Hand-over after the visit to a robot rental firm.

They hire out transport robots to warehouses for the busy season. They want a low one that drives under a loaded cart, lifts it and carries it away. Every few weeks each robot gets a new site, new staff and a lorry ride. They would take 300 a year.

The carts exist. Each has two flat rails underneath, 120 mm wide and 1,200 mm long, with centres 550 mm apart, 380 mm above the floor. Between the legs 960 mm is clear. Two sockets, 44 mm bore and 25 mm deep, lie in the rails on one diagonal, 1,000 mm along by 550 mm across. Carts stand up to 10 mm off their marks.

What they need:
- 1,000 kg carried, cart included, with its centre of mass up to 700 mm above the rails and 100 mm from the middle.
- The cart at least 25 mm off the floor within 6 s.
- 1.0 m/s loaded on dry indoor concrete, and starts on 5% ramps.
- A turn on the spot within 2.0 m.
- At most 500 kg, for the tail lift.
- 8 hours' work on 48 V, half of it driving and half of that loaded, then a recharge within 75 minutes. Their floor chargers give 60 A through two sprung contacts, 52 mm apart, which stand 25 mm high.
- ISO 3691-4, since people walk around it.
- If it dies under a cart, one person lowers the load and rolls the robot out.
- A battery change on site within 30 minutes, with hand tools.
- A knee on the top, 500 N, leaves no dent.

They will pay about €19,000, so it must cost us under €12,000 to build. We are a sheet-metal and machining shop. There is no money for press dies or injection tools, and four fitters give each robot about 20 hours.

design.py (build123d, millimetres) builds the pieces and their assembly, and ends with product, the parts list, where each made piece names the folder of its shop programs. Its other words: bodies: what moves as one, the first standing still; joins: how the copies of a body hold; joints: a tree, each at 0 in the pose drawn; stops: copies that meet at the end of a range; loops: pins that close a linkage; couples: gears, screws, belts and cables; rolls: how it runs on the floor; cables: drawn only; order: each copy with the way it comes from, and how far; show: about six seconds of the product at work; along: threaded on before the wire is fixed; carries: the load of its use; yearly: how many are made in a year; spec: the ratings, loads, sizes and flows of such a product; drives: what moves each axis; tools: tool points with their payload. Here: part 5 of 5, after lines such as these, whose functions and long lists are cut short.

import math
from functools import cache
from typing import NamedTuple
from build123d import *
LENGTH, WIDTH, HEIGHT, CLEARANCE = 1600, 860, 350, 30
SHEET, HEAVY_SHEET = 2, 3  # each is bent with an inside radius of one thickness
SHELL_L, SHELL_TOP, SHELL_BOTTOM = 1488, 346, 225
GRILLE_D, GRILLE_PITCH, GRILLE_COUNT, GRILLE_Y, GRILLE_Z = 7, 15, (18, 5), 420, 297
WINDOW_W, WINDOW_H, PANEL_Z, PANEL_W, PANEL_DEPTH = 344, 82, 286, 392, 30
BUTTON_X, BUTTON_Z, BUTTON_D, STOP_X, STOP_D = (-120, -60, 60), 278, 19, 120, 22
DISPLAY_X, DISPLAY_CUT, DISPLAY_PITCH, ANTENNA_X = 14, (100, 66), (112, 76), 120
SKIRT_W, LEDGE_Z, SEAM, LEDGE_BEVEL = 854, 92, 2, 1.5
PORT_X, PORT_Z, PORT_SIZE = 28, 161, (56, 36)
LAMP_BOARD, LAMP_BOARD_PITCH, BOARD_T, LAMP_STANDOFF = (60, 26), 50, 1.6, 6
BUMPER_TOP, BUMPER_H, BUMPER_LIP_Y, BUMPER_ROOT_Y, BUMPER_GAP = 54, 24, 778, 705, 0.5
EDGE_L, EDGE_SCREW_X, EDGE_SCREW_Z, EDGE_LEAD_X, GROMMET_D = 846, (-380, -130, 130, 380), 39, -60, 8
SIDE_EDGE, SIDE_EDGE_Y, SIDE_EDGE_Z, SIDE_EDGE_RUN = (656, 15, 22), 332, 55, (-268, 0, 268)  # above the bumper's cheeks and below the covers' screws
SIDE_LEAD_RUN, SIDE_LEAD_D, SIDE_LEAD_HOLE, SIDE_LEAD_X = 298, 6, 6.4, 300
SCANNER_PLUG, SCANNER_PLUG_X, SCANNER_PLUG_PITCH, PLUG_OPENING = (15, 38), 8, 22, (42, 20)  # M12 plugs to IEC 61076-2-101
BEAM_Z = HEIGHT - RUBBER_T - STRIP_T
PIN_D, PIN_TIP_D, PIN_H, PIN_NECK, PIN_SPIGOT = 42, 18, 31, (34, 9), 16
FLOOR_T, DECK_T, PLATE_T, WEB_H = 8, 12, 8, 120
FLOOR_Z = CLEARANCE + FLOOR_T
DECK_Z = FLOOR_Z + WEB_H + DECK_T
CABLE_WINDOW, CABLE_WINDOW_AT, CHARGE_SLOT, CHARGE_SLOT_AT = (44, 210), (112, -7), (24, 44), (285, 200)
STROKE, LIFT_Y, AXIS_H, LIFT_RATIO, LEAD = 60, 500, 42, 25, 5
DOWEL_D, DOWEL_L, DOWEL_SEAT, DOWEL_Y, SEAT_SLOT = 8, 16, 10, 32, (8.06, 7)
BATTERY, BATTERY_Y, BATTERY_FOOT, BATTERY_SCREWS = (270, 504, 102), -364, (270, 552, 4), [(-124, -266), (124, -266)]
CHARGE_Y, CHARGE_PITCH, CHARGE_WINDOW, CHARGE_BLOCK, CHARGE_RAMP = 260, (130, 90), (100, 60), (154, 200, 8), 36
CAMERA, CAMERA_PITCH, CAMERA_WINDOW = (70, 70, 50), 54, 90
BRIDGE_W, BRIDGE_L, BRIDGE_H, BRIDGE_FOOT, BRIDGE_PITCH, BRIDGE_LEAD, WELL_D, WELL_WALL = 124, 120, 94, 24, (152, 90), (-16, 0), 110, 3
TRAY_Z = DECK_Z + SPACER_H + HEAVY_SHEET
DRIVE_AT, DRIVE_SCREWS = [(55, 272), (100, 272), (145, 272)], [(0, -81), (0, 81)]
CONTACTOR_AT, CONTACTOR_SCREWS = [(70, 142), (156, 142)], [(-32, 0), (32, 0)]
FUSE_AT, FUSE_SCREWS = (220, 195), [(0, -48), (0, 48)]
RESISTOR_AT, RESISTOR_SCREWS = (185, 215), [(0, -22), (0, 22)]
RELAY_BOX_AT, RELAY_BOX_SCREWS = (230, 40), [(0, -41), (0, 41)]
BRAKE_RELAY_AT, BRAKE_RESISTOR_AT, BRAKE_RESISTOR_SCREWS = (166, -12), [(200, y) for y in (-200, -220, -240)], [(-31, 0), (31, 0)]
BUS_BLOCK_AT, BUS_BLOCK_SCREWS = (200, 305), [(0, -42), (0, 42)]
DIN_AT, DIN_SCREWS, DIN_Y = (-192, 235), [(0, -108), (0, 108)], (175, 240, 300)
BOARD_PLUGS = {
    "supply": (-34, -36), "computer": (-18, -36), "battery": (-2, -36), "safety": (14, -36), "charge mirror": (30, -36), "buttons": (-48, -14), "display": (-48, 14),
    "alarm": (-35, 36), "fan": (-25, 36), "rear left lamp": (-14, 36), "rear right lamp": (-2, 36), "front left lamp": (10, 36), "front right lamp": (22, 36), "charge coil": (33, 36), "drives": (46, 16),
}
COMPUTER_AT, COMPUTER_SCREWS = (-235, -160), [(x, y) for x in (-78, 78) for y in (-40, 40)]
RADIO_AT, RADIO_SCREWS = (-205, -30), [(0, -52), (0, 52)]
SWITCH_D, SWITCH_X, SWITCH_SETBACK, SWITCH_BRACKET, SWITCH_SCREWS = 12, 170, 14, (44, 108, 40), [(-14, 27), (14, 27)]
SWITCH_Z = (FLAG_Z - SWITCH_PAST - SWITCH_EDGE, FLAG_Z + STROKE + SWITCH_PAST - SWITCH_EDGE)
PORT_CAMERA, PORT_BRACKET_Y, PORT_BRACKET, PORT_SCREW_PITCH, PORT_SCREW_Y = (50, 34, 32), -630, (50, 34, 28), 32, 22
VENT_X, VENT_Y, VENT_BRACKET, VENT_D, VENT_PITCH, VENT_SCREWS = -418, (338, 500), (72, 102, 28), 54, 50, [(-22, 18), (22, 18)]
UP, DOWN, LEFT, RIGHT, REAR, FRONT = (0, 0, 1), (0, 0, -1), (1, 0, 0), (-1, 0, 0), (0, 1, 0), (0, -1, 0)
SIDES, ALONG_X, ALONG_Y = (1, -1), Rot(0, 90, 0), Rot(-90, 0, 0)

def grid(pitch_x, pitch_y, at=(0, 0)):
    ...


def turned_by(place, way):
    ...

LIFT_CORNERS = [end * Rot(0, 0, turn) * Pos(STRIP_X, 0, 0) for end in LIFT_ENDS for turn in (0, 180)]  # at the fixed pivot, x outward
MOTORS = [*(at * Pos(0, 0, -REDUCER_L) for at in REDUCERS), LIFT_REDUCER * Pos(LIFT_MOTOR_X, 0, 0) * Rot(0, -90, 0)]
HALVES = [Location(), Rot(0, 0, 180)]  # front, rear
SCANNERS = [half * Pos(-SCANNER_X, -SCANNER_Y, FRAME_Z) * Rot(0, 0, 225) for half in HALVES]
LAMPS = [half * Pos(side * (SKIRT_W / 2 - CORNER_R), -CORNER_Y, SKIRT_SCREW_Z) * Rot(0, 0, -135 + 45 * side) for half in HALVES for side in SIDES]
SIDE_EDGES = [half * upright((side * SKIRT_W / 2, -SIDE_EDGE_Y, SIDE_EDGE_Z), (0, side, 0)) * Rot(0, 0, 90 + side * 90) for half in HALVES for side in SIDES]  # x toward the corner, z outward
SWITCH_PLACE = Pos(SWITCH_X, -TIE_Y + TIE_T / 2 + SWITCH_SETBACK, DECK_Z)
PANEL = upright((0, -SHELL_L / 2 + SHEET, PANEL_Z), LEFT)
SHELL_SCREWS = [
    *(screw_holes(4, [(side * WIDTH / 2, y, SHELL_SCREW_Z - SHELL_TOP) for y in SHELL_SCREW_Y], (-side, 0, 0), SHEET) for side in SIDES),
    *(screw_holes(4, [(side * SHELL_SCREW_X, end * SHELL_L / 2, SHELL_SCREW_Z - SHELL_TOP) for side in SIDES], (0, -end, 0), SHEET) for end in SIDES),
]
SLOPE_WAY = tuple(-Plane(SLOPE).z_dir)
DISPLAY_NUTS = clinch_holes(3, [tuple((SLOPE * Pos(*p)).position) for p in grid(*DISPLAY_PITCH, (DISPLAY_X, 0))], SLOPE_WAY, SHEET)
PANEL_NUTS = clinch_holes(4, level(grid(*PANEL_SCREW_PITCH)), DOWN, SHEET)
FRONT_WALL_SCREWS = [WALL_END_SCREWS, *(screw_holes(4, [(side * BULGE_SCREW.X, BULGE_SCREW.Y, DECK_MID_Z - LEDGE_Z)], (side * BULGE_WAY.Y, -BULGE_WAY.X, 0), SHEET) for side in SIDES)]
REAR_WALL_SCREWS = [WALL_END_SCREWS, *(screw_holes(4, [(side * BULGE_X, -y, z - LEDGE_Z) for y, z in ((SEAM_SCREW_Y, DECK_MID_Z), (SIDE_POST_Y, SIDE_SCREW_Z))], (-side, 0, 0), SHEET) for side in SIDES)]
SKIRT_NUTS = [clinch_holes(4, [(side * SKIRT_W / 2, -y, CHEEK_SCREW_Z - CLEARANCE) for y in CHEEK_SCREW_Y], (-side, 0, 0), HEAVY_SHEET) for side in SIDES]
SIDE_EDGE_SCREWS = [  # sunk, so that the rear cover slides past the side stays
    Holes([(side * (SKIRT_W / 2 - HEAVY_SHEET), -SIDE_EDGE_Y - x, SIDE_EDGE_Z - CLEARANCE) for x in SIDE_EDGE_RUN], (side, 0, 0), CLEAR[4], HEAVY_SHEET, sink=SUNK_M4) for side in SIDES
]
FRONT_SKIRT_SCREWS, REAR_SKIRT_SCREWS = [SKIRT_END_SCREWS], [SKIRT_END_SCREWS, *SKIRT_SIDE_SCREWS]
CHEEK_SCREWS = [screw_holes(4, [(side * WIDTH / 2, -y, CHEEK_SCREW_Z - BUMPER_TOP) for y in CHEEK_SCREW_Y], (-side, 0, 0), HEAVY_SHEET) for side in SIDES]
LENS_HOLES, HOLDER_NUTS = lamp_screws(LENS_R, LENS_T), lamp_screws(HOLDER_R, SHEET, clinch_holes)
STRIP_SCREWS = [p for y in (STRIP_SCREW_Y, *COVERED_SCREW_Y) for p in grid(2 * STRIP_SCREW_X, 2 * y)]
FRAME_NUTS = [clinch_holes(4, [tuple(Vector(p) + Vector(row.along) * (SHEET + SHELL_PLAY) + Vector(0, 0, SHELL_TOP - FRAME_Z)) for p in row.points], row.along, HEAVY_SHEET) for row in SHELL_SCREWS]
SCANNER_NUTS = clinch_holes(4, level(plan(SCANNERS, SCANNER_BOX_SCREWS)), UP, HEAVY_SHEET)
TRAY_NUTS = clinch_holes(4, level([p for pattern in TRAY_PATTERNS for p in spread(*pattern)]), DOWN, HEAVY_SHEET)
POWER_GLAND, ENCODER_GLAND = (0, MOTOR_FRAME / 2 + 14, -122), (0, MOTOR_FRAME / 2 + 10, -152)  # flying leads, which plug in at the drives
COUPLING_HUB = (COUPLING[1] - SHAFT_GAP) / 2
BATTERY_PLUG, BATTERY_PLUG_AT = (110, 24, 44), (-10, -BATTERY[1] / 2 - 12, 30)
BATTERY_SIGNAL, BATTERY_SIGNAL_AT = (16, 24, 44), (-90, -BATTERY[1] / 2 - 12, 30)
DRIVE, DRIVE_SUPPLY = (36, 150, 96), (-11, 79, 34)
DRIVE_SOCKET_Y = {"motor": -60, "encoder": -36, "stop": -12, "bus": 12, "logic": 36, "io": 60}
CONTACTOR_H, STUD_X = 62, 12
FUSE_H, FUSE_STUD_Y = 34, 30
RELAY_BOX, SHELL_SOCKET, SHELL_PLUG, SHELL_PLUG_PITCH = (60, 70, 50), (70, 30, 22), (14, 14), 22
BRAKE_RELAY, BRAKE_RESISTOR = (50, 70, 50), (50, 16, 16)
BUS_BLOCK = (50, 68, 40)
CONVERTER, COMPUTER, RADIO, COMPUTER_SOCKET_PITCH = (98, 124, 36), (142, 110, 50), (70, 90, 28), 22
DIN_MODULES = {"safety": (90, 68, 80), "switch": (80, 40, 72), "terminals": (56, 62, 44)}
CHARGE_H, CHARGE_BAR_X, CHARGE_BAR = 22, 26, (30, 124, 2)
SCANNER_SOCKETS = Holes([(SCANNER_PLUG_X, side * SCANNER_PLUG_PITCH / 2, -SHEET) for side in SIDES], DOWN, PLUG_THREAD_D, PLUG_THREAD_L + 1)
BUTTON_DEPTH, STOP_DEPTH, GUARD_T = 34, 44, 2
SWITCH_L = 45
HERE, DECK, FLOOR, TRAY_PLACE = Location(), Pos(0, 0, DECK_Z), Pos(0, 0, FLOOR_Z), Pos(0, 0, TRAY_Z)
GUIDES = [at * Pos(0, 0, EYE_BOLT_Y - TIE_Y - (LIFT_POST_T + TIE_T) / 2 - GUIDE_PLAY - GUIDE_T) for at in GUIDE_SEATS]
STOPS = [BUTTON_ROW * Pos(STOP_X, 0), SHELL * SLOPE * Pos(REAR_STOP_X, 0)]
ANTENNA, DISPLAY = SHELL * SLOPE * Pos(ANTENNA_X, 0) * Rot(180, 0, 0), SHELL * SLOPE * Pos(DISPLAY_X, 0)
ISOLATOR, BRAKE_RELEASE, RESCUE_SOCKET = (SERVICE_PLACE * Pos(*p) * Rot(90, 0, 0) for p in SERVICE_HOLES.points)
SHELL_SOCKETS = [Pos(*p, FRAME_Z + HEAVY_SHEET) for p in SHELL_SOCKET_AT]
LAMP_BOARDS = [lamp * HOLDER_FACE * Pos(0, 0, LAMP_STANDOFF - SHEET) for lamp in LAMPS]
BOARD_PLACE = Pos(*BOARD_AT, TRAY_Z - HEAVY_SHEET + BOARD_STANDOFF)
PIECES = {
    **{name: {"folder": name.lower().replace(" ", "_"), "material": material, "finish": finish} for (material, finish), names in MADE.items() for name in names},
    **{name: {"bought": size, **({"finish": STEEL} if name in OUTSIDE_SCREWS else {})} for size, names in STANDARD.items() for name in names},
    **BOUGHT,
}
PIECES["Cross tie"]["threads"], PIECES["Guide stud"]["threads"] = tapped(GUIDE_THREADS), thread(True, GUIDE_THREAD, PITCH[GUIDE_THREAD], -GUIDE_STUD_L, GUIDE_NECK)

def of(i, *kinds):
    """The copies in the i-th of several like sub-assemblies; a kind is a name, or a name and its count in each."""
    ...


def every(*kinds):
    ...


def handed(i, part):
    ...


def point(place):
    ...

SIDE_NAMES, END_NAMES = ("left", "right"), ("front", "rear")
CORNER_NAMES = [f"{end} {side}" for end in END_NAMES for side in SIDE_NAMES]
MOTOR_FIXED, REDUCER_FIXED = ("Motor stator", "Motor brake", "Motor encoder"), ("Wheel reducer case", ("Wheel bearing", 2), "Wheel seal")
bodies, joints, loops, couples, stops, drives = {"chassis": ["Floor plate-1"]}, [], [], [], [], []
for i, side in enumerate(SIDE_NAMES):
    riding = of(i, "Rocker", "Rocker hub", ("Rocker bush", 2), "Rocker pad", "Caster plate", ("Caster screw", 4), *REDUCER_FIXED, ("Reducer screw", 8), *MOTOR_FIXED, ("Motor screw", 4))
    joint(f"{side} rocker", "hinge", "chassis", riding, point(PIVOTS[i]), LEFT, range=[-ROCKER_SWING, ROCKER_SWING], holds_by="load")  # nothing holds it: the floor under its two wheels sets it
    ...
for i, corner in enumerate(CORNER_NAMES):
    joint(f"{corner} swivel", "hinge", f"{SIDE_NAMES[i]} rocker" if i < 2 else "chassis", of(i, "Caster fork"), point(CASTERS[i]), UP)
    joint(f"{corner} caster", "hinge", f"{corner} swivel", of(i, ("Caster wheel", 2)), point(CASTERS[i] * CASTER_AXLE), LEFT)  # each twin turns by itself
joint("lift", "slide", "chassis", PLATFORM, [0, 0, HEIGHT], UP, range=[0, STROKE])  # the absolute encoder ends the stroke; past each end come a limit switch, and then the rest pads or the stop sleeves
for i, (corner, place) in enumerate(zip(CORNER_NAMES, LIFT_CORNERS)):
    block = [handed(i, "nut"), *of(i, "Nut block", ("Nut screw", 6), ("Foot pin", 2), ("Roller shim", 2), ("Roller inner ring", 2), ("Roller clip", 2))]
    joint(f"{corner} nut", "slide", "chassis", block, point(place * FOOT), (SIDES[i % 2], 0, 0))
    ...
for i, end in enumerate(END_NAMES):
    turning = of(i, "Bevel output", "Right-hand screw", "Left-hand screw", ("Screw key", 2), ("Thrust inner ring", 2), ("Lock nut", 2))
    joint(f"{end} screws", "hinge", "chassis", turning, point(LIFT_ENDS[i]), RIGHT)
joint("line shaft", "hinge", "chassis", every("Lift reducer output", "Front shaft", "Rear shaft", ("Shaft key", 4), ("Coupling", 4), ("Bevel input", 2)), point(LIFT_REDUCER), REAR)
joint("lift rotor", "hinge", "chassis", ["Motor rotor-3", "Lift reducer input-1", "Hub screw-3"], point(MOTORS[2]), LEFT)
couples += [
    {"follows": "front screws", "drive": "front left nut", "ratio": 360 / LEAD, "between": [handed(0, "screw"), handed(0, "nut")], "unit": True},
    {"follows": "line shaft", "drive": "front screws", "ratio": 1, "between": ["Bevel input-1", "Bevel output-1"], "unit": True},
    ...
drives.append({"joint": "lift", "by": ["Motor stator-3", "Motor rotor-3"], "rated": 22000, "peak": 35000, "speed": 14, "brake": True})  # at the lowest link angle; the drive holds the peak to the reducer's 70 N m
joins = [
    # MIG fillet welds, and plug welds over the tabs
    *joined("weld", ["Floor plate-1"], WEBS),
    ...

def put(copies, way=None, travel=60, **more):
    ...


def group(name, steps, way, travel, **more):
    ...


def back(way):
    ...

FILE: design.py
def driven_home(name, first, frames, rows, travel=30):
    """A step for each row of screws, from the side of their heads; first is the number of the first copy."""
    steps = []
    for frame in frames:
        for row in rows:
            steps.append(put([f"{name}-{first + k}" for k in range(len(row.points))], turned_by(frame, back(row.along)), travel))
            first += len(row.points)
    return steps


def clinched(name, first, frames, rows):
    return driven_home(f"{name} clinch nut", first, frames, [row._replace(along=back(row.along)) for row in rows], 8)


OFF_DOWELS = DOWEL_L - DOWEL_SEAT + 1

def drive_unit(i):
    """Slides in low from the side, and is lifted until its dowels stand in the deck."""
    out = (SIDES[i], 0, 0)
    bushes = of(i, ("Rocker bush", 2))
    return group(f"{SIDE_NAMES[i]} drive unit", [
        put(of(i, "Rocker")), put(of(i, "Rocker hub"), out), put(of(i, "Rocker pad"), DOWN),
        put(bushes[:1], out), put(bushes[1:], back(out)),
        *group(f"{SIDE_NAMES[i]} clevis", [put(of(i, "Clevis")), put(of(i, ("Clevis dowel", 2)), UP, 20)], UP, 90), put(of(i, "Rocker pin"), back(out), 100), put(of(i, "Keeper plate"), UP), put(of(i, ("Keeper screw", 2)), back(out)),
        put(of(i, *REDUCER_FIXED, "Wheel reducer sun", "Wheel reducer output"), back(out), 100), put(of(i, ("Reducer screw", 8)), back(out)),
        put(of(i, *MOTOR_FIXED, "Motor rotor"), back(out)), put(of(i, ("Motor screw", 4)), back(out), 170), put(of(i, "Hub screw"), turned_by(MOTORS[i], LEFT)),
        *group(f"{SIDE_NAMES[i]} wheel", [put(of(i, "Wheel hub")), put(of(i, "Tyre"), in_place="poured")], out, 90), put(of(i, ("Wheel screw", 8)), out),  # cast polyurethane on the blasted and primed rim
        *caster(i),
    ], None, 0, path=[[0, 0, -OFF_DOWELS], [SIDES[i] * 380, 0, 0]])


def caster(i):
    return [put(of(i, "Caster plate", "Caster fork", ("Caster wheel", 2)), DOWN, 120), put(of(i, ("Caster screw", 4)), DOWN, 110)]


def both_sides(i, name, travel=30):
    """The two copies on a linkage's pin, each from its own side."""
    return [put([copy], turned_by(LIFT_CORNERS[i], (0, side, 0)), travel) for copy, side in zip(of(i, (name, 2)), SIDES)]


def links(i, name):
    steps = []
    for k, side in enumerate(SIDES):
        way, link_copy = turned_by(LIFT_CORNERS[i], (0, side, 0)), of(i, (name, 2))[k]
        steps += group(link_copy.lower(), [put([link_copy]), put(of(i, (f"{name} bush", 4))[k::2], back(way), 15)], way, 36 if name == "Long link" else 20)
    return steps


def screw_unit(i):
    out = (SIDES[i % 2], 0, 0)
    return group(f"{CORNER_NAMES[i]} screw", [
        put([handed(i, "screw"), handed(i, "nut")]), put(of(i, "Screw key"), UP),
        *group(f"{CORNER_NAMES[i]} block", [put(of(i, "Nut block")), *both_sides(i, "Foot pin")], out, 260), put(of(i, ("Nut screw", 6)), back(out)),
        *group(f"{CORNER_NAMES[i]} seat", [put(of(i, "Lower seat")), *both_sides(i, "Seat pin"), put(of(i, "Stop sleeve"), back(out)), put(of(i, "Rest pad"), UP), put(of(i, "Thrust inner ring", "Thrust outer ring"), out)], out, 170),
        put(of(i, "Lock nut"), out), put(of(i, "Bearing cap"), out), put(of(i, ("Cap screw", 4)), out),
    ], out, 60)


def linkage(i):
    long_links = links(i, "Long link")
    far_side = back(long_links[1]["from"])
    rollers = [put(outer["put"] + inner["put"], outer["from"], 20) for outer, inner in zip(both_sides(i, "Roller outer ring"), both_sides(i, "Roller inner ring"))]
    return [
        *long_links[:2], put(of(i, "Middle pin"), far_side, 36),
        *group(f"{CORNER_NAMES[i]} head", [put(of(i, "Seat plate")), put(of(i, "Seat lug"), DOWN), put(of(i, "Seat boss"), UP), put(of(i, "Top pin"), REAR, 130)], far_side, 20),
        *long_links[2:], *both_sides(i, "Top washer", 10), *both_sides(i, "Top clip", 10), *both_sides(i, "Roller shim"), *rollers, *both_sides(i, "Roller clip", 10),
        *both_sides(i, "Roller track", 20), put(of(i, ("Track screw", 4)), UP, 70),
        *links(i, "Short link"), *[step for name in ("Seat washer", "Seat clip", "Middle washer", "Middle clip") for step in both_sides(i, name, 10)],
    ]


def lift_module(i):
    """The dowelled seats set the screws' line on the land; the gearbox finds its place on the screws before it is screwed down."""
    corners = (2 * i, 2 * i + 1)
    into_coupling = [[0, -SIDES[i] * (COUPLING_HUB + 1), 0], [0, 0, 130]]
    return [
        *group(f"{END_NAMES[i]} lift module", [put(of(i, "Bevel case", "Bevel input", "Bevel output")), *[step for k in corners for step in screw_unit(k)]], None, 0, path=into_coupling),
        put(of(i, ("Gearbox screw", 4)), UP, 90), put(of(i, ("Seat screw", 8)), UP, 75),
        *[step for k in corners for step in linkage(k)],
    ]


def lifting_post(i):
    past_the_seat_pin = [[0, 0, OFF_DOWELS], [0, SIDES[i // 2] * 8, 0], [0, 0, 120]]
    return put(of(i, "Lifting post"), path=past_the_seat_pin)


def guide(i):
    out = turned_by(GUIDES[i], UP)
    return [*group(f"guide {i + 1}", [put(of(i, "Guide stud")), put(of(i, "Guide pad"), out, 10)], out, 30), put(of(i, "Guide nut"), back(out), 15)]


def lamp(i):
    inward = turned_by(LAMPS[i], back(Vector(1, 1, 0).normalized()))
    board = [put(of(i, "Lamp holder")), *clinched("Lamp", 2 * i + 1, [LAMPS[i]], HOLDER_NUTS), put(of(i, ("Lamp standoff", 2)), inward, 10), put(of(i, "Lamp board"), back(inward)), put(of(i, ("Lamp board screw", 2)), back(inward))]
    return [put(of(i, "Lamp lens"), inward, 30), *group(f"lamp {i + 1}", board, inward, 30), *driven_home("Lamp screw", 2 * i + 1, [LAMPS[i]], LENS_HOLES)]


def cover(i):
    end, out = END_NAMES[i], (0, -SIDES[i], 0)
    straps = [put([copy], (-SIDES[k % 2], 0, 0), 10) for k, copy in enumerate(every(("Joint strap", 4)))] if i == 0 else []
    weldment = [put([f"{end.title()} skirt-1"]), *clinched("Skirt", 4 * i + 1, [HALVES[i]], SKIRT_NUTS), put([f"{end.title()} ledge-1"], UP), put([f"{end.title()} wall-1"], UP), *straps]
    walls, skirts = ((FRONT_WALL_SCREWS, FRONT_SKIRT_SCREWS), (REAR_WALL_SCREWS, REAR_SKIRT_SCREWS))[i]
    bumper = [put(of(i, "Bumper tray")), put(of(i, "Edge rail", "Safety edge"), out), put(of(i, ("Edge screw", 4)), back(out), 12)]
    unit = [put(of(i, "Scanner bracket")), put(of(i, "Scanner body", "Scanner hood"), DOWN, 52), put(of(i, ("Scanner screw", 2), ("Scanner plug", 2)), UP)]
    side_edges = [put(of(k, "Side edge rail", "Side edge"), turned_by(SIDE_EDGES[k], UP), 30) for k in (2 * i, 2 * i + 1)] + driven_home("Side edge screw", 6 * i + 1, [HALVES[i]], SIDE_EDGE_SCREWS)
    away = [0, -SIDES[i] * 150, 0]
    scanner = [*group(f"{end} scanner", unit, None, 0, path=[[0, 0, -SCANNER_PLUG[1] - 6], away]), put(of(i, ("Scanner bracket screw", 2)), path=[[0, 0, -90], away])]
    return [
        *group(f"{end} cover", [*weldment, put(of(i, ("Grommet", 3)), out, 10), *lamp(2 * i), *lamp(2 * i + 1), *side_edges], out, 820), *driven_home(f"{end.title()} cover screw", 1, [HALVES[i]], [*walls, *skirts]),
        *group(f"{end} bumper", bumper, out, 180), *driven_home("Bumper screw", 4 * i + 1, [HALVES[i]], CHEEK_SCREWS), *scanner,
    ]


SLOPE_OUT = back(SLOPE_WAY)
order = [
    put(["Floor plate-1"]), put(every(("Side rail", 2)), UP), put(every(("Bulkhead", 2), "Battery bar"), UP, 130), put(every(("Pivot gusset", 2), ("Seat gusset", 4), ("Side stay", 2), ("End post", 4)), UP, 130),
    put(["Deck plate-1"], UP, 80), put(every(("Side post", 2), ("Gutter prop", 4)), UP),
    *[step for i in (0, 1) for step in group(f"{SIDE_NAMES[i]} rear pad", [put(of(i, "Caster pad")), put(of(i, ("Pad web", 2)), UP)], DOWN, 140)],
    put(every(("Seat dowel", 8), ("Post dowel", 8)), UP), put(every(("Rocker buffer", 2), ("Nose buffer", 2)), DOWN),
    put(["Code camera-1"], DOWN, 140), put(every(("Floor camera screw", 4)), UP),
    put(["Earth strap-1"], DOWN), put(["Earth strap screw-1"], DOWN),
    *caster(2), *caster(3), *drive_unit(0), *drive_unit(1), put(every(("Clevis screw", 8)), UP),
    put(every(("Tray spacer", 4)), UP),
    *group("tray", [
        put(["Electrical tray-1"]), *clinched("Tray", 1, [HERE], [TRAY_NUTS]), put(every(("Board standoff", 4)), DOWN), put(["Control board-1"], UP), put(every(("Board screw", 4)), UP),
        put(every(("Servo drive", 3), ("Contactor", 2), "Main fuse", "Precharge resistor", "Bus block", "Converter", "DIN rail"), UP), put(every(("Device screw", 20), ("Rail screw", 2)), UP, 100),
        put(every("Terminal block", "Ethernet switch", "Safety controller"), UP),
    ], UP, 170),
    put(every(("Tray screw", 4)), UP), put(every("Computer", "Radio", "Relay box", "Brake relay", ("Brake resistor", 3)), UP), put(every(("Computer screw", 6), ("Relay box screw", 2), ("Brake screw", 8)), UP),
    *group("lift drive", [
        put(every("Lift reducer case", "Lift reducer input", "Lift reducer output")), put(of(2, *MOTOR_FIXED, "Motor rotor"), LEFT), put(of(2, ("Motor screw", 4)), LEFT, 170), put(["Hub screw-3"], UP),
        put(["Coupling-2"], FRONT), put(["Coupling-3"], REAR),
        *[step for i, way in enumerate((FRONT, REAR)) for step in group(f"{END_NAMES[i]} shaft", [put([f"{END_NAMES[i].title()} shaft-1"]), put(of(i, ("Shaft key", 2)), UP), put([f"Coupling-{1 + 3 * i}"], way)], way, 60)],
    ], UP, 170),
    put(of(2, ("Gearbox screw", 4)), UP, 90), *lift_module(0), *lift_module(1),
    *group("top camera", [put(["Camera bridge-1"]), put(["Code camera-2"], UP), put(every(("Top camera screw", 4)), DOWN), put(["Camera well-1"], UP, 90)], UP, 100), put(every(("Bridge screw", 4)), UP, 100),
    *group("obstacle camera", [put(["Port bracket-1"]), put(["Obstacle camera-1"], FRONT), put(of(0, ("Port screw", 2)), REAR)], UP, 70), put(of(1, ("Port screw", 2)), UP),
    put(["Switch bracket-1"], UP), put(every(("Switch bracket screw", 2)), UP),
    put(every(("Limit switch", 2)), FRONT, 35), put(of(0, ("Limit switch nut", 2)), REAR, 30), put(of(1, ("Limit switch nut", 2)), FRONT, 20),
    *group("service panel", [
        put(["Service panel-1"]), put(["Isolator-1"], FRONT), put(["Switch nut-3"], REAR), put(["Isolator key-1"], REAR, turn={"at": list(point(ISOLATOR)), "axis": list(REAR), "angle": 90}),
        put(every("Brake release", "Rescue socket"), REAR), put(["Switch nut-4", "Switch nut-5"], FRONT, 45),
    ], UP, 70), put(every(("Service panel screw", 2)), UP),
    *group("upper frame", [
        put(["Upper frame-1"]), *clinched("Frame", 1, [HERE], FRAME_NUTS), *clinched("Scanner", 1, [HERE], [SCANNER_NUTS]), put(every(("Scanner dowel", 4), ("Shell socket", 2)), UP), put(every(("Socket screw", 4)), UP),
    ], UP, 130), put(every(("Frame screw", 6)), UP),
    *map(lifting_post, range(4)), put(every(("Post foot screw", 4), ("Post screw", 4)), UP, 130), put(every(("Cable shelf", 2)), UP), put(every(("Shelf screw", 4)), UP),
    put(every(("Vent bracket", 2)), UP), put(every(("Vent bracket screw", 4)), UP, 100), put(every("Speaker", "Fan"), UP, 70), put(every(("Fan screw", 8)), RIGHT),
    put(every(("Gutter", 2)), UP), put(of(0, ("Gutter screw", 4)), LEFT, 20), put(of(1, ("Gutter screw", 4)), RIGHT, 20), put(every(("Gutter tape", 2)), UP),
    *group("platform", [
        put(["Cross tie-1"]), put(every(("Load beam", 2)), UP), put(["Cross tie-2"], DOWN), put(every(("Beam cap", 4)), DOWN), put(every(("Outer beam skirt", 2), ("Inner beam skirt", 2)), UP, 70),
        *[step for i in range(4) for step in guide(i)],
    ], UP, 170), put(every(("Beam screw", 16)), UP),
    put(every(("Strip plate", 2)), UP), put(every(("Strip screw", 2 * len(STRIP_SCREWS))), UP), put(every(("Rubber strip", 2)), UP), put(every(("Locating pin", 2)), UP), put(every(("Pin screw", 2)), UP),
    *group("shell", [
        put(["Shell-1"]), *[put([copy], (x, y, 0)) for copy, (x, y) in zip(every(("Shell corner", 4)), grid(math.sqrt(2), math.sqrt(2)))], put(every(("Recess cheek", 2)), UP, 120),
        *clinched("Display", 1, [HERE], [DISPLAY_NUTS]), put(["Card holder-1"], RIGHT),
        *group("rib frame", [put(["Shell rib-1"]), put(every(("Cross rib", 6)), DOWN), put(["Shell rib-2"], UP)], DOWN, 130), put(every(("Rib screw", 2)), UP),
        *group("control panel", [
            put(["Control panel-1"]), *clinched("Panel", 1, [PANEL], [PANEL_NUTS]), *[put(every(f"{colour} button", f"{colour} button cap"), FRONT) for colour in ("Green", "Yellow", "Red")], put(every(("Button nut", 3)), REAR),
            put(["Stop guard-1"], FRONT), put(["Stop button-1"], FRONT), put(["Switch nut-1"], REAR),
        ], REAR, 60),
        put(every(("Panel screw", 4)), FRONT), put(["Display-1", "Stop guard-2", "Antenna-1"], SLOPE_OUT), put(["Stop button-2"], SLOPE_OUT), put(["Switch nut-2", "Antenna nut-1"], SLOPE_WAY, 45),
        put(every(("Display screw", 4)), SLOPE_OUT),
    ], UP, 160),
    *driven_home("Shell screw", 1, [HERE], SHELL_SCREWS),
    # What is serviced goes in last, and comes out with the shell on
    put(every("Charge block", ("Charge bar", 2)), DOWN, 30), put(every(("Charge block screw", 4)), DOWN, 20),
    put(["Battery-1"], FRONT, 700), put(every(("Battery screw", 2)), UP, 20), *cover(0), *cover(1),
]


# ==== Cables
# 48 V, 100 A: battery with its own 125 A fuse, main fuse, isolator, main contactor, bus block, three drives; return by the bus block.
# 48 V, 60 A: floor contacts, charge contactor, main fuse, battery, all on the battery's side of the isolator. Its coil needs both the safety controller's permit and the control board's switch.
# Pulling the isolator's key therefore parts drives and converter from battery and dock alike, and the charge contactor falls open with the 24 V.
# 48 V, 20 A and 60 A peak: from a 40 A fuse of the bus block to each drive and on to its motor, with the 24 V brake cores in the same cable; each encoder by a cable of its own.
# The lift motor's phases pass the brake relay: with its coil off they leave the drive, and lie on three 1 ohm resistors in star.
# 48 V, thin leads: only behind the relay box's fuses; 10 A to the converter, and 2 A by the precharge relay and its resistor to the bus block.
# 24 V, 10 A: converter or rescue socket, fused terminals, then computer, radio, Ethernet switch, safety controller, control board, and each drive's logic and brake.
# Safety controller, in: both stop buttons, both ends' chains of edges, both scanners, the red reset button, the three encoders' safe channels, the brake release, and the mirror contacts of main contactor and brake relay.
# Safety controller, out: main contactor, brake relay, the drives' torque-off inputs (the brakes then close), the scanners' fields by speed and lift height, and the precharge relay, for 2 s after a reset.
# Brake release: RUN; TOW frees both wheels; LOWER, held against its spring, frees the lift. Away from RUN the main contactor and the brake relay have fallen back.
# The full load then sinks against the resistors, with 0.7 N m and 6 A at most: under 1500 rpm, or 10 mm/s.
# CAN: computer, control board, battery and the three drives in a chain. Both lift switches go to the lift drive's limit inputs, and each conducts within the stroke: the upper, which is covered there, by its NO output, and the lower by its NC.
# Control board: three buttons, the safety controller's state and the charge contactor's mirror contact in; fan, voice alarm, display and charge contactor out, and red and green for each corner lamp by a lead of its own.
# Ethernet, which also feeds the code cameras: computer, radio, safety controller, scanners. The obstacle camera hangs on the computer's USB.
# The shell's leads lie in loops between the beams: it lifts 200 mm, and they are unplugged at two sockets on the frame.
# The scanners' leads stand in loops above the frame: each scanner comes down with its plugs, which are unscrewed outside the robot.
# Each cover's two side edges are looped into the edge on its bumper, whose resistor closes the chain.
# Leads to the covers part at inline plugs. These, the edge trim of the deck's windows, and the single cores of each lead are left off

RED, DARK, ORANGE, SIGNAL, GREEN, YELLOW = "#c0281e rubber", "black rubber", "#e2701a rubber", "#85888c rubber", "#2f9a4a rubber", "#d9b81c rubber"


def cable(d, finish, *corners, start="chassis"):
    """Runs straight from corner to corner, and rounds each with a radius of 3.3 d."""
    points = [Vector(p) for p in corners]
    ways = [(b - a).normalized() for a, b in zip(points, points[1:])]
    through = [(points[0], ways[0])]
    for p, a, b in zip(points[1:], ways, ways[1:]):
        run = 3.3 * d * math.tan(math.radians(a.get_angle(b)) / 2)
        through += [(p - a * run, a), (p + b * run, b)]
    through.append((points[-1], ways[-1]))
    return {"d": d, "finish": finish, "through": [["chassis" if k else start, [round(v, 2) for v in p], [round(v, 4) for v in way]] for k, (p, way) in enumerate(through)]}


def drop(at, z):
    """Comes down on a terminal from the height z."""
    return [(at[0], at[1], z), at]


def rise(at, z):
    return drop(at, z)[::-1]


def plug(name):
    return point(BOARD_PLACE * Pos(*BOARD_PLUGS[name], BOARD_T))


def drive_socket(i, name, shift=0):
    return (DRIVE_AT[i][0] - 5, DRIVE_AT[i][1] + DRIVE_SOCKET_Y[name] + shift, TRAY_Z + DRIVE[2] + 6)


def drive_supply(i):
    return point(Pos(*DRIVE_AT[i], TRAY_Z) * Pos(*DRIVE_SUPPLY))


def brake_relay(x, y, z=BRAKE_RELAY[2]):
    return (BRAKE_RELAY_AT[0] + x, BRAKE_RELAY_AT[1] + y, DECK_Z + z)


def brake_resistor(i, x):
    return (BRAKE_RESISTOR_AT[i][0] + x, BRAKE_RESISTOR_AT[i][1], DECK_Z + BRAKE_RESISTOR[2])


def relay_box(x, y):
    return (RELAY_BOX_AT[0] + x, RELAY_BOX_AT[1] + y, DECK_Z + RELAY_BOX[2])


def computer_socket(k, x):
    """From x into a socket on the computer's inboard side."""
    y = COMPUTER_AT[1] + k * COMPUTER_SOCKET_PITCH
    return [(x, y, 195), (COMPUTER_AT[0] + COMPUTER[0] / 2 + 4, y, 195)]


def shell_plug(i, k):
    return point(SHELL_SOCKETS[i] * Pos(k * SHELL_PLUG_PITCH, 0, SHELL_SOCKET[2] + SHELL_PLUG[1]))


def lane(column, layer=0):
    """The x and z of a cable on the right shelf."""
    return (-LANE_X - column * LANE_PITCH, LANE_Z + layer * LANE_PITCH)


def into(lane, y, z):
    """Across under a beam's skirt, and up into a lane before the shelf begins."""
    inward = -math.copysign(1, y)
    return [(lane[0], y, z), (lane[0], y + inward * LANE_RAMP, lane[1])]


def from_shell_socket(i, y, lane):
    """Out of the socket's end to a lane."""
    start = point(SHELL_SOCKETS[i] * Pos(-SHELL_SOCKET[0] / 2, y, 16))
    return [start, *into(lane, *start[1:])]


def stud(i, side):
    return (CONTACTOR_AT[i][0] + side * STUD_X, CONTACTOR_AT[i][1], TRAY_Z + CONTACTOR_H)


def stud_side(i, way):
    """A lug that lies flat on a contactor's right stud."""
    return point(Pos(*stud(i, -1)) * Pos(0, way * 7, -4))


def bus(x, y):
    return (BUS_BLOCK_AT[0] + x, BUS_BLOCK_AT[1] + y, TRAY_Z + BUS_BLOCK[2])


def module_top(i, x, y):
    return (DIN_AT[0] + x, DIN_Y[i] + y, TRAY_Z + list(DIN_MODULES.values())[i][2])


def module_side(i, y, lane, z=224):
    """From a lane beside the right beam, under the beam, into a module on the rail."""
    y = DIN_Y[i] + y
    return [(lane[0], y, lane[1]), (-320, y, lane[1]), (-270, y, z), (DIN_AT[0] - list(DIN_MODULES.values())[i][0] / 2, y, z)]


def board_side(name, y, lane):
    """From a lane beside the right beam, under beam and gutter, down to the control board."""
    return [(lane[0], y, lane[1]), (-150, y, lane[1]), *drop(plug(name), lane[1])]


def ahead(at, y):
    return [at, (at[0], y, at[2])]


LAMP_LEAD_Y, LAMP_LEAD_RISE, SHAFT_Y, SCANNER_LOOP_Z = 700, 15, 596, 330


def lamp_lead(side, end, x, z):
    """From a corner lamp along the skirt to x, and up round the deck's end to the height z."""
    at = point(LAMP_BOARDS[2 * (end > 0) + (side * end > 0)])
    high = at[2] + LAMP_LEAD_RISE
    along = [at, (at[0] - side * 27, at[1] - end * 27, at[2]), (side * 320, end * 672, at[2]), (side * 250, end * LAMP_LEAD_Y, high), (x, end * LAMP_LEAD_Y, high)]
    return [*along, (x, end * 652, high), *end_shaft(x, end, z)]


def scanner_loop(i, k, x, y, z):
    """From a scanner's plug up, over and down again."""
    top = point(SCANNERS[i] * Pos(*SCANNER_SOCKETS.points[k]) * Pos(0, 0, SCANNER_PLUG[1]))
    return [*rise(top, SCANNER_LOOP_Z), (x, y, SCANNER_LOOP_Z), (x, y, z)]


def over_battery(at, x, y):
    """Up the battery's front, and back under the deck."""
    z = (FLOOR_Z + BATTERY[2] + DECK_Z - DECK_T) / 2
    return [at, (at[0], at[1], z), (x, y, z)]


def end_shaft(x, end, z):
    """Between the skirt and the lanes, round the deck's end."""
    return [(x, end * 652, 195), (x, end * SHAFT_Y, 195), (x, end * SHAFT_Y, z)]


LANE_X, LANE_Z, LANE_PITCH, LANE_RAMP = 354, 265, 5, 45
LAMP_LEADS = {"front left": (1, -1, 3, 325), "front right": (-1, -1, 2, 320), "rear left": (1, 1, 0, 340), "rear right": (-1, 1, 1, 335)}  # side, end, lane, and where it leaves the lane
BATTERY_PLACE = Pos(0, BATTERY_Y, FLOOR_Z)
POLES = [point(BATTERY_PLACE * Pos(*BATTERY_PLUG_AT) * Pos(BATTERY_PLUG[0] / 2, -2, z)) for z in (-10, 10)]
FUSE_STUDS = [(FUSE_AT[0], FUSE_AT[1] + side * FUSE_STUD_Y, TRAY_Z + FUSE_H) for side in (-1, 1)]
ISOLATOR_POLES = [point(ISOLATOR * Pos(side * 10, 0, -STOP_DEPTH)) for side in (-1, 1)]
RELEASE_BACKS, RESCUE_BACK = [point(BRAKE_RELEASE * Pos(side * 4, 0, -STOP_DEPTH)) for side in (-1, 1)], point(RESCUE_SOCKET * Pos(0, 0, -STOP_DEPTH))
CHARGE_STUDS = [(side * CHARGE_BAR_X, CHARGE_Y, CLEARANCE + CHARGE_H) for side in SIDES]
POWER, ENCODER = ([point(motor * Pos(*at)) for motor in MOTORS] for at in (POWER_GLAND, ENCODER_GLAND))
CONVERTER_TOP, BUS_BACK = TRAY_Z + CONVERTER[2], BUS_BLOCK_AT[1] + BUS_BLOCK[1] / 2
BUTTON_BACK = -SHELL_L / 2 + PANEL_DEPTH + BUTTON_DEPTH
LIMIT_BACKS = [(SWITCH_X, SWITCH_PLACE.position.Y + SWITCH_L - SWITCH_SETBACK, z) for z in SWITCH_Z]


def from_service_panel(at, y, z, lane):
    """Past the frame's edge and up, then across behind the rear linkage."""
    return [*ahead(at, y), (at[0], y, z), *into(lane, y, z)]


def from_charge_bar(k, z, y):
    """With a loop, so that the block comes out downward; then by the rail's window to the deck's slot."""
    x = CHARGE_STUDS[k][0]
    return [*rise(CHARGE_STUDS[k], z), (x, 350, z), (95, 350, z), (95, y, z), (CHARGE_SLOT_AT[0], y, z)]


cables = [
    # 48 V
    cable(7, RED, POLES[0], *over_battery((104, *POLES[0][1:]), 118, -66), (118, -66, 245), (220, 60, 245), *drop(FUSE_STUDS[0], 245)),
    cable(7, DARK, POLES[1], *over_battery((90, *POLES[1][1:]), 106, -66), (106, -66, 258), (206, 40, 258), *drop(bus(0, -24), 258)),
    cable(7, RED, *from_service_panel(ISOLATOR_POLES[1], 592, 254, (361, 266)), (361, 225, 266), *drop(FUSE_STUDS[1], 266)),
    cable(7, RED, *from_service_panel(ISOLATOR_POLES[0], 592, 246, (369, 266)), (369, 100, 266), (130, 100, 267), *drop(stud(0, -1), 267)),
    cable(7, RED, *rise(stud(0, 1), 270), (184, 180, 270), *drop(bus(-16, -24), 270)),
    cable(7, RED, *ahead(stud_side(1, 1), 176), (195, 185, 239), *drop(point(Pos(-3, -3) * Pos(*FUSE_STUDS[1])), 239)),
    cable(7, RED, *ahead(stud_side(0, -1), 110), (150, 110, 239), (242, 100, 205), (242, RELAY_BOX_AT[1] + RELAY_BOX[1] / 2, 205)),
    cable(6, RED, *from_charge_bar(0, 92, 193), (CHARGE_SLOT_AT[0], 193, 266), *drop(stud(1, 1), 266)),
    cable(6, DARK, *from_charge_bar(1, 104, 207), (CHARGE_SLOT_AT[0], 207, 212), (CHARGE_SLOT_AT[0], 280, 212), (BUS_BLOCK_AT[0] + BUS_BLOCK[0] / 2, 280, 212)),
    *(cable(8, DARK, *ahead(drive_supply(k), 396 - 9 * k), (218 - 11 * k, 396 - 9 * k, 212), (218 - 11 * k, BUS_BACK, 212)) for k in range(3)),
    cable(3, RED, *rise(relay_box(-22, 26), 232), (195, 130, 232), *drop((RESISTOR_AT[0], RESISTOR_AT[1] - 11, TRAY_Z + 16), 232)),
    cable(3, RED, *rise((RESISTOR_AT[0], RESISTOR_AT[1] + 11, TRAY_Z + 16), 212), (185, BUS_BLOCK_AT[1] - BUS_BLOCK[1] / 2, 212)),
    cable(4, RED, *rise(relay_box(-22, -24), 234), (132, 102, 228), (0, 102, 234), *drop((-50, 133, CONVERTER_TOP), 234)),
    cable(4, DARK, *rise(bus(-20, 20), 250), (172, 186, 250), (-30, 186, 250), *drop((-62, 133, CONVERTER_TOP), 250)),

    # Motors and drives
    cable(8, ORANGE, *ahead(POWER[1], 84), (-113, 84, 310), (50, 166, 310), *drop(drive_socket(0, "motor"), 310), start="right rocker"),
    cable(8, ORANGE, *ahead(POWER[0], 84), (113, 84, 310), *drop(drive_socket(1, "motor"), 310), start="left rocker"),
    cable(8, ORANGE, *ahead(POWER[2], BRAKE_RELAY_AT[1] - 22), brake_relay(BRAKE_RELAY[0] / 2, -22, POWER[2][2] - DECK_Z)),
    cable(8, ORANGE, *ahead(brake_relay(-16, BRAKE_RELAY[1] / 2, 35), 56), (146, 56, 310), *drop(drive_socket(2, "motor"), 310)),
    *(cable(3, ORANGE, *rise(brake_relay(-20 + 5 * k, -29), 258), (146 + 5 * k, -170, 258), *drop(brake_resistor(2 - k, -19), 258)) for k in range(3)),
    *(cable(3, ORANGE, *rise(brake_resistor(k, 20), 198), *drop(brake_resistor(k + 1, 16), 198)) for k in (0, 1)),
    cable(5, GREEN, *ahead(ENCODER[1], 72), (-98, 72, 150), (-98, 72, 318), (24, 190, 318), *drop(drive_socket(0, "encoder", -6), 318), start="right rocker"),
    cable(5, GREEN, *ahead(ENCODER[0], 72), (98, 72, 150), (98, 72, 318), *drop(drive_socket(1, "encoder", -6), 318), start="left rocker"),
    cable(5, GREEN, *ahead(ENCODER[2], -14), (186, -8, 262), (156, 60, 318), *drop(drive_socket(2, "encoder", -6), 318)),
    *(cable(4, YELLOW, *rise(drive_socket(k, "encoder", 6), 297 + 5 * k), (0, 242, 297 + 5 * k), *drop(module_top(0, 28, 8 - 10 * k), 297 + 5 * k)) for k in range(3)),
    cable(5, YELLOW, *rise(module_top(0, 20, 18), 303), *drop(drive_socket(0, "stop", -6), 303)),
    cable(5, SIGNAL, *rise(plug("drives"), 303), *drop(drive_socket(0, "bus", -6), 303)),
    cable(5, DARK, *rise(module_top(2, 12, -4), 312), *drop(drive_socket(0, "logic", -6), 312)),
    *(cable(5, finish, *rise(drive_socket(k, name, 6), 303), *drop(drive_socket(k + 1, name, -6), 303)) for name, finish in (("stop", YELLOW), ("bus", SIGNAL), ("logic", DARK), ("io", DARK)) for k in (0, 1)),
    cable(5, DARK, *from_service_panel(RELEASE_BACKS[0], 584, 262, (LANE_X, LANE_Z)), (LANE_X, 338, LANE_Z), (178, 338, LANE_Z), (178, 338, 306), *drop(drive_socket(2, "io", 6), 306)),
    *(cable(4, SIGNAL, *ahead(LIMIT_BACKS[k], -312), (80 - 6 * k, -312, SWITCH_Z[k]), (80 - 6 * k, -200, 297), (80 - 6 * k, 170, 297), (113 - 5 * k, 192, 297), (113 - 5 * k, 332, 297), *drop((DRIVE_AT[2][0] - 10 * k, *drive_socket(2, "io")[1:]), 297)) for k in (0, 1)),

    # Coils
    cable(3, YELLOW, *rise(module_top(0, 26, -26), 276), (20, 110, 250), (70, 92, 205), (70, CONTACTOR_AT[0][1] - 25, 205)),
    cable(3, YELLOW, *rise(module_top(0, 12, -26), 282), (20, 92, 282), (150, 20, 268), *drop(relay_box(10, -10), 268)),
    cable(4, YELLOW, *rise(module_top(0, 19, -28), 288), (20, 72, 288), *drop(brake_relay(-12, 22), 288)),
    *(cable(3, SIGNAL, *rise(plug(name), 240), (24 + 4 * k, 330 - 60 * k, 240), (24 + 4 * k, 176 + 4 * k, 228), (153 + 6 * k, 184, 215), (153 + 6 * k, CONTACTOR_AT[1][1] + 25, 215)) for k, name in enumerate(("charge coil", "charge mirror"))),

    # 24 V and data
    cable(6, DARK, *rise((-112, 238, CONVERTER_TOP), 248), *drop(module_top(2, 6, -14), 248)),
    cable(4, DARK, *rise(module_top(2, 6, 8), 241), *drop(plug("supply"), 241)),
    cable(4, DARK, *rise(module_top(2, 6, -26), 277), *drop(module_top(0, 6, 26), 277)),
    cable(4, DARK, *rise(module_top(2, -8, -16), 267), *drop(module_top(1, -14, 12), 267)),
    cable(5, DARK, (-220, 292, 206), (-278, 292, 206), (-278, 90, 206), (-255, -90, 206), (-135, -90, 206), *computer_socket(1, -135)),
    cable(4, DARK, (-220, 282, 206), (-266, 282, 206), (-266, 90, 206), *ahead((-228, RADIO_AT[1] + RADIO[1] / 2, 188), 45)[::-1]),
    cable(5, DARK, *from_service_panel(RESCUE_BACK, 584, 258, lane(0, 1)), *module_side(2, 14, lane(0, 1), 206)),
    cable(4, DARK, point(RESCUE_SOCKET * Pos(-10, 0, -34)), point(BRAKE_RELEASE * Pos(10, 0, -34))),

    cable(4, YELLOW, *from_service_panel(RELEASE_BACKS[1], 590, 258, lane(3, 1)), *module_side(0, 21, lane(3, 1))),
    cable(5, GREEN, *rise(module_top(1, 20, -12), 290), (-150, 100, 290), *computer_socket(0, -128)),
    cable(5, GREEN, *rise(module_top(1, 8, -2), 284), (-157, 110, 284), (-157, 40, 284), *drop((-186, 0, DECK_Z + RADIO[2]), 284)),
    cable(4, GREEN, *rise(module_top(0, 13, 26), 276), *drop(module_top(1, 13, -10), 276)),
    cable(4, SIGNAL, *rise(module_top(0, 28, 28), 278), *drop(plug("safety"), 278)),
    cable(4, GREEN, *rise((*BRIDGE_LEAD, DECK_Z + BRIDGE_H), 246), (-16, 90, 246), (-120, 235, 272), *drop(module_top(1, 20, 0), 272)),
    cable(4, GREEN, *ahead((0, CAMERA[1] / 2, 135), 60), (-126, 60, 135), (-126, 60, 292), *drop(module_top(1, 20, 12), 292)),
    cable(4, GREEN, *ahead((-200, COMPUTER_AT[1] - COMPUTER[1] / 2, 200), -250), (-90, -250, 200), (-90, -250, 149), (-76, -647, 149), (-30, -647, PORT_Z), (PORT_X - PORT_CAMERA[0] / 2, -647, PORT_Z)),
    cable(4, SIGNAL, *computer_socket(-1, -118)[::-1], (-118, -120, 226), (-140, 110, 226), *drop(plug("computer"), 232)),
    cable(4, SIGNAL, *over_battery(point(BATTERY_PLACE * Pos(*BATTERY_SIGNAL_AT) * Pos(0, 0, BATTERY_SIGNAL[2] / 2)), -100, -66), (-100, -66, 232), (-80, 100, 232), *drop(plug("battery"), 232)),

    # The shell's loops, and on from their sockets
    cable(5, YELLOW, *ahead(point(STOPS[0] * Pos(0, 0, -STOP_DEPTH)), -652), (165, -652, 284), (165, -614, 290), *drop(shell_plug(0, 1), 290)),
    cable(4, YELLOW, *ahead((BUTTON_X[2], BUTTON_BACK, BUTTON_Z), -655), (130, -650, 310), (130, -615, 310), *drop(shell_plug(0, 0), 310)),
    cable(5, SIGNAL, *ahead((BUTTON_X[0], BUTTON_BACK, BUTTON_Z), -662), (20, -672, 300), (20, -636, 300), *drop(shell_plug(0, -1), 300)),
    *(cable(4, SIGNAL, (a + 8, BUTTON_BACK - 8, BUTTON_Z), (b - 8, BUTTON_BACK - 8, BUTTON_Z)) for a, b in zip(BUTTON_X, BUTTON_X[1:])),
    cable(5, YELLOW, point(STOPS[1] * Pos(10, 0, -36)), (90, 673, 270), (90, 627, 288), *drop(shell_plug(1, 1), 288)),
    cable(4, SIGNAL, point(DISPLAY * Pos(DISPLAY_CUT[0] / 2 - 0.5, -20, -18)), (140, 667, 301), (140, 635, 300), *drop(shell_plug(1, 0), 300)),
    cable(3, DARK, point(ANTENNA * Pos(0, 0, 12)), point(ANTENNA * Pos(0, 0, 34)), (150, 612, 310), *drop(shell_plug(1, -1), 310)),
    *(cable(5, YELLOW, *from_shell_socket(i, 0, lane(column, 1)), *module_side(0, y, lane(column, 1))) for i, (column, y) in enumerate(((0, -26), (4, 16)))),
    cable(5, SIGNAL, *from_shell_socket(0, -10, lane(1)), *board_side("buttons", 302, lane(1))),
    cable(4, SIGNAL, *from_shell_socket(1, 10, lane(2)), *board_side("display", 330, lane(2))),
    cable(3, DARK, *from_shell_socket(1, -10, lane(6, 1)), (lane(6)[0], 175, 270), (-300, 175, 268), (-240, -45, 266), *drop((-215, -45, DECK_Z + RADIO[2]), 266)),

    # Scanners, edges, vents and lamps
    *(cable(4, finish, *scanner_loop(0, 1 - k, at[0], -650, 238), *into(at, -600, 238), *module_side(k, (-5, -10)[k], at)) for k, (finish, at) in enumerate(((YELLOW, lane(5, 1)), (GREEN, lane(6))))),
    *(cable(4, finish, *scanner_loop(1, k, 372 + 16 * k, 655, 246 + 6 * k), *into(lane(2 - k, 1), 655, 246 + 6 * k), *module_side(k, (26, 10)[k], lane(2 - k, 1))) for k, finish in enumerate((YELLOW, GREEN))),
    *(cable(4, YELLOW, (-end * EDGE_LEAD_X, end * BUMPER_LIP_Y, EDGE_SCREW_Z), (-end * EDGE_LEAD_X, end * 700, EDGE_SCREW_Z), (-88, end * 652, 70), *end_shaft(-88, end, 252), *into(at, end * SHAFT_Y, 252), *module_side(0, y, at)) for end, at, y in ((1, lane(5, 1), 5), (-1, lane(2, 1), -16))),
    *(cable(4, YELLOW, (side * (SKIRT_W / 2 - HEAVY_SHEET), end * (SIDE_EDGE_Y + SIDE_LEAD_RUN), SIDE_EDGE_Z), (side * 390, end * (SIDE_EDGE_Y + SIDE_LEAD_RUN), SIDE_EDGE_Z), (side * SIDE_LEAD_X, end * 690, EDGE_SCREW_Z), (side * SIDE_LEAD_X, end * BUMPER_LIP_Y, EDGE_SCREW_Z)) for end in SIDES for side in SIDES),
    cable(3, SIGNAL, *rise((-408, 345, GRILLE_Z - 30), 245), *board_side("alarm", 345, (-350, 245))[1:]),
    cable(3, SIGNAL, *ahead((-403, VENT_Y[1] - 30, 272), 392), (-403, 380, 245), *board_side("fan", 352, (-403, 245))),
    *(cable(4, SIGNAL, *lamp_lead(side, end, 4 * side - 100, 243 + 3 * side), *into(lane(column), end * SHAFT_Y, 243 + 3 * side), *board_side(f"{name} lamp", y, lane(column))) for name, (side, end, column, y) in LAMP_LEADS.items()),
]

product = {
    "name": "Under-ride lifting mobile robot, 1000 kg",
    "yearly": 300,
    "pieces": PIECES,
    "bodies": bodies,
    "joins": joins,
    "joints": joints,
    "loops": loops,
    "couples": couples,
    "stops": stops,
    "drives": drives,
    "tools": [{"on": "Rubber strip-1", "at": [0, 0, HEIGHT], "payload_kg": 1000}],
    "rolls": {"along": list(FRONT), "wheels": [[f"{side} wheel", f"Tyre-{i + 1}"] for i, side in enumerate(SIDE_NAMES)] + [[f"{corner} caster", *of(i, ("Caster wheel", 2))] for i, corner in enumerate(CORNER_NAMES)]},
    "cables": cables,
    "order": order,
    "show": [
        {"move": {"roll": 600}, "seconds": 1.5}, {"move": {"lift": STROKE}, "seconds": 1.5}, {"light": True, "seconds": 0.5},
        {"move": {"roll": 1200}, "seconds": 1.5}, {"move": {"lift": 0}, "seconds": 1.5},
    ],
    "carries": [{"on": every(("Rubber strip", 2)), "newtons": 9810}],
    "spec": {"size": [SKIRT_W + 2 * SIDE_EDGE[2], LENGTH, BEAM_Z + PIN_H], "grams": 410000, "volts": 48, "run_hours": 8},
}
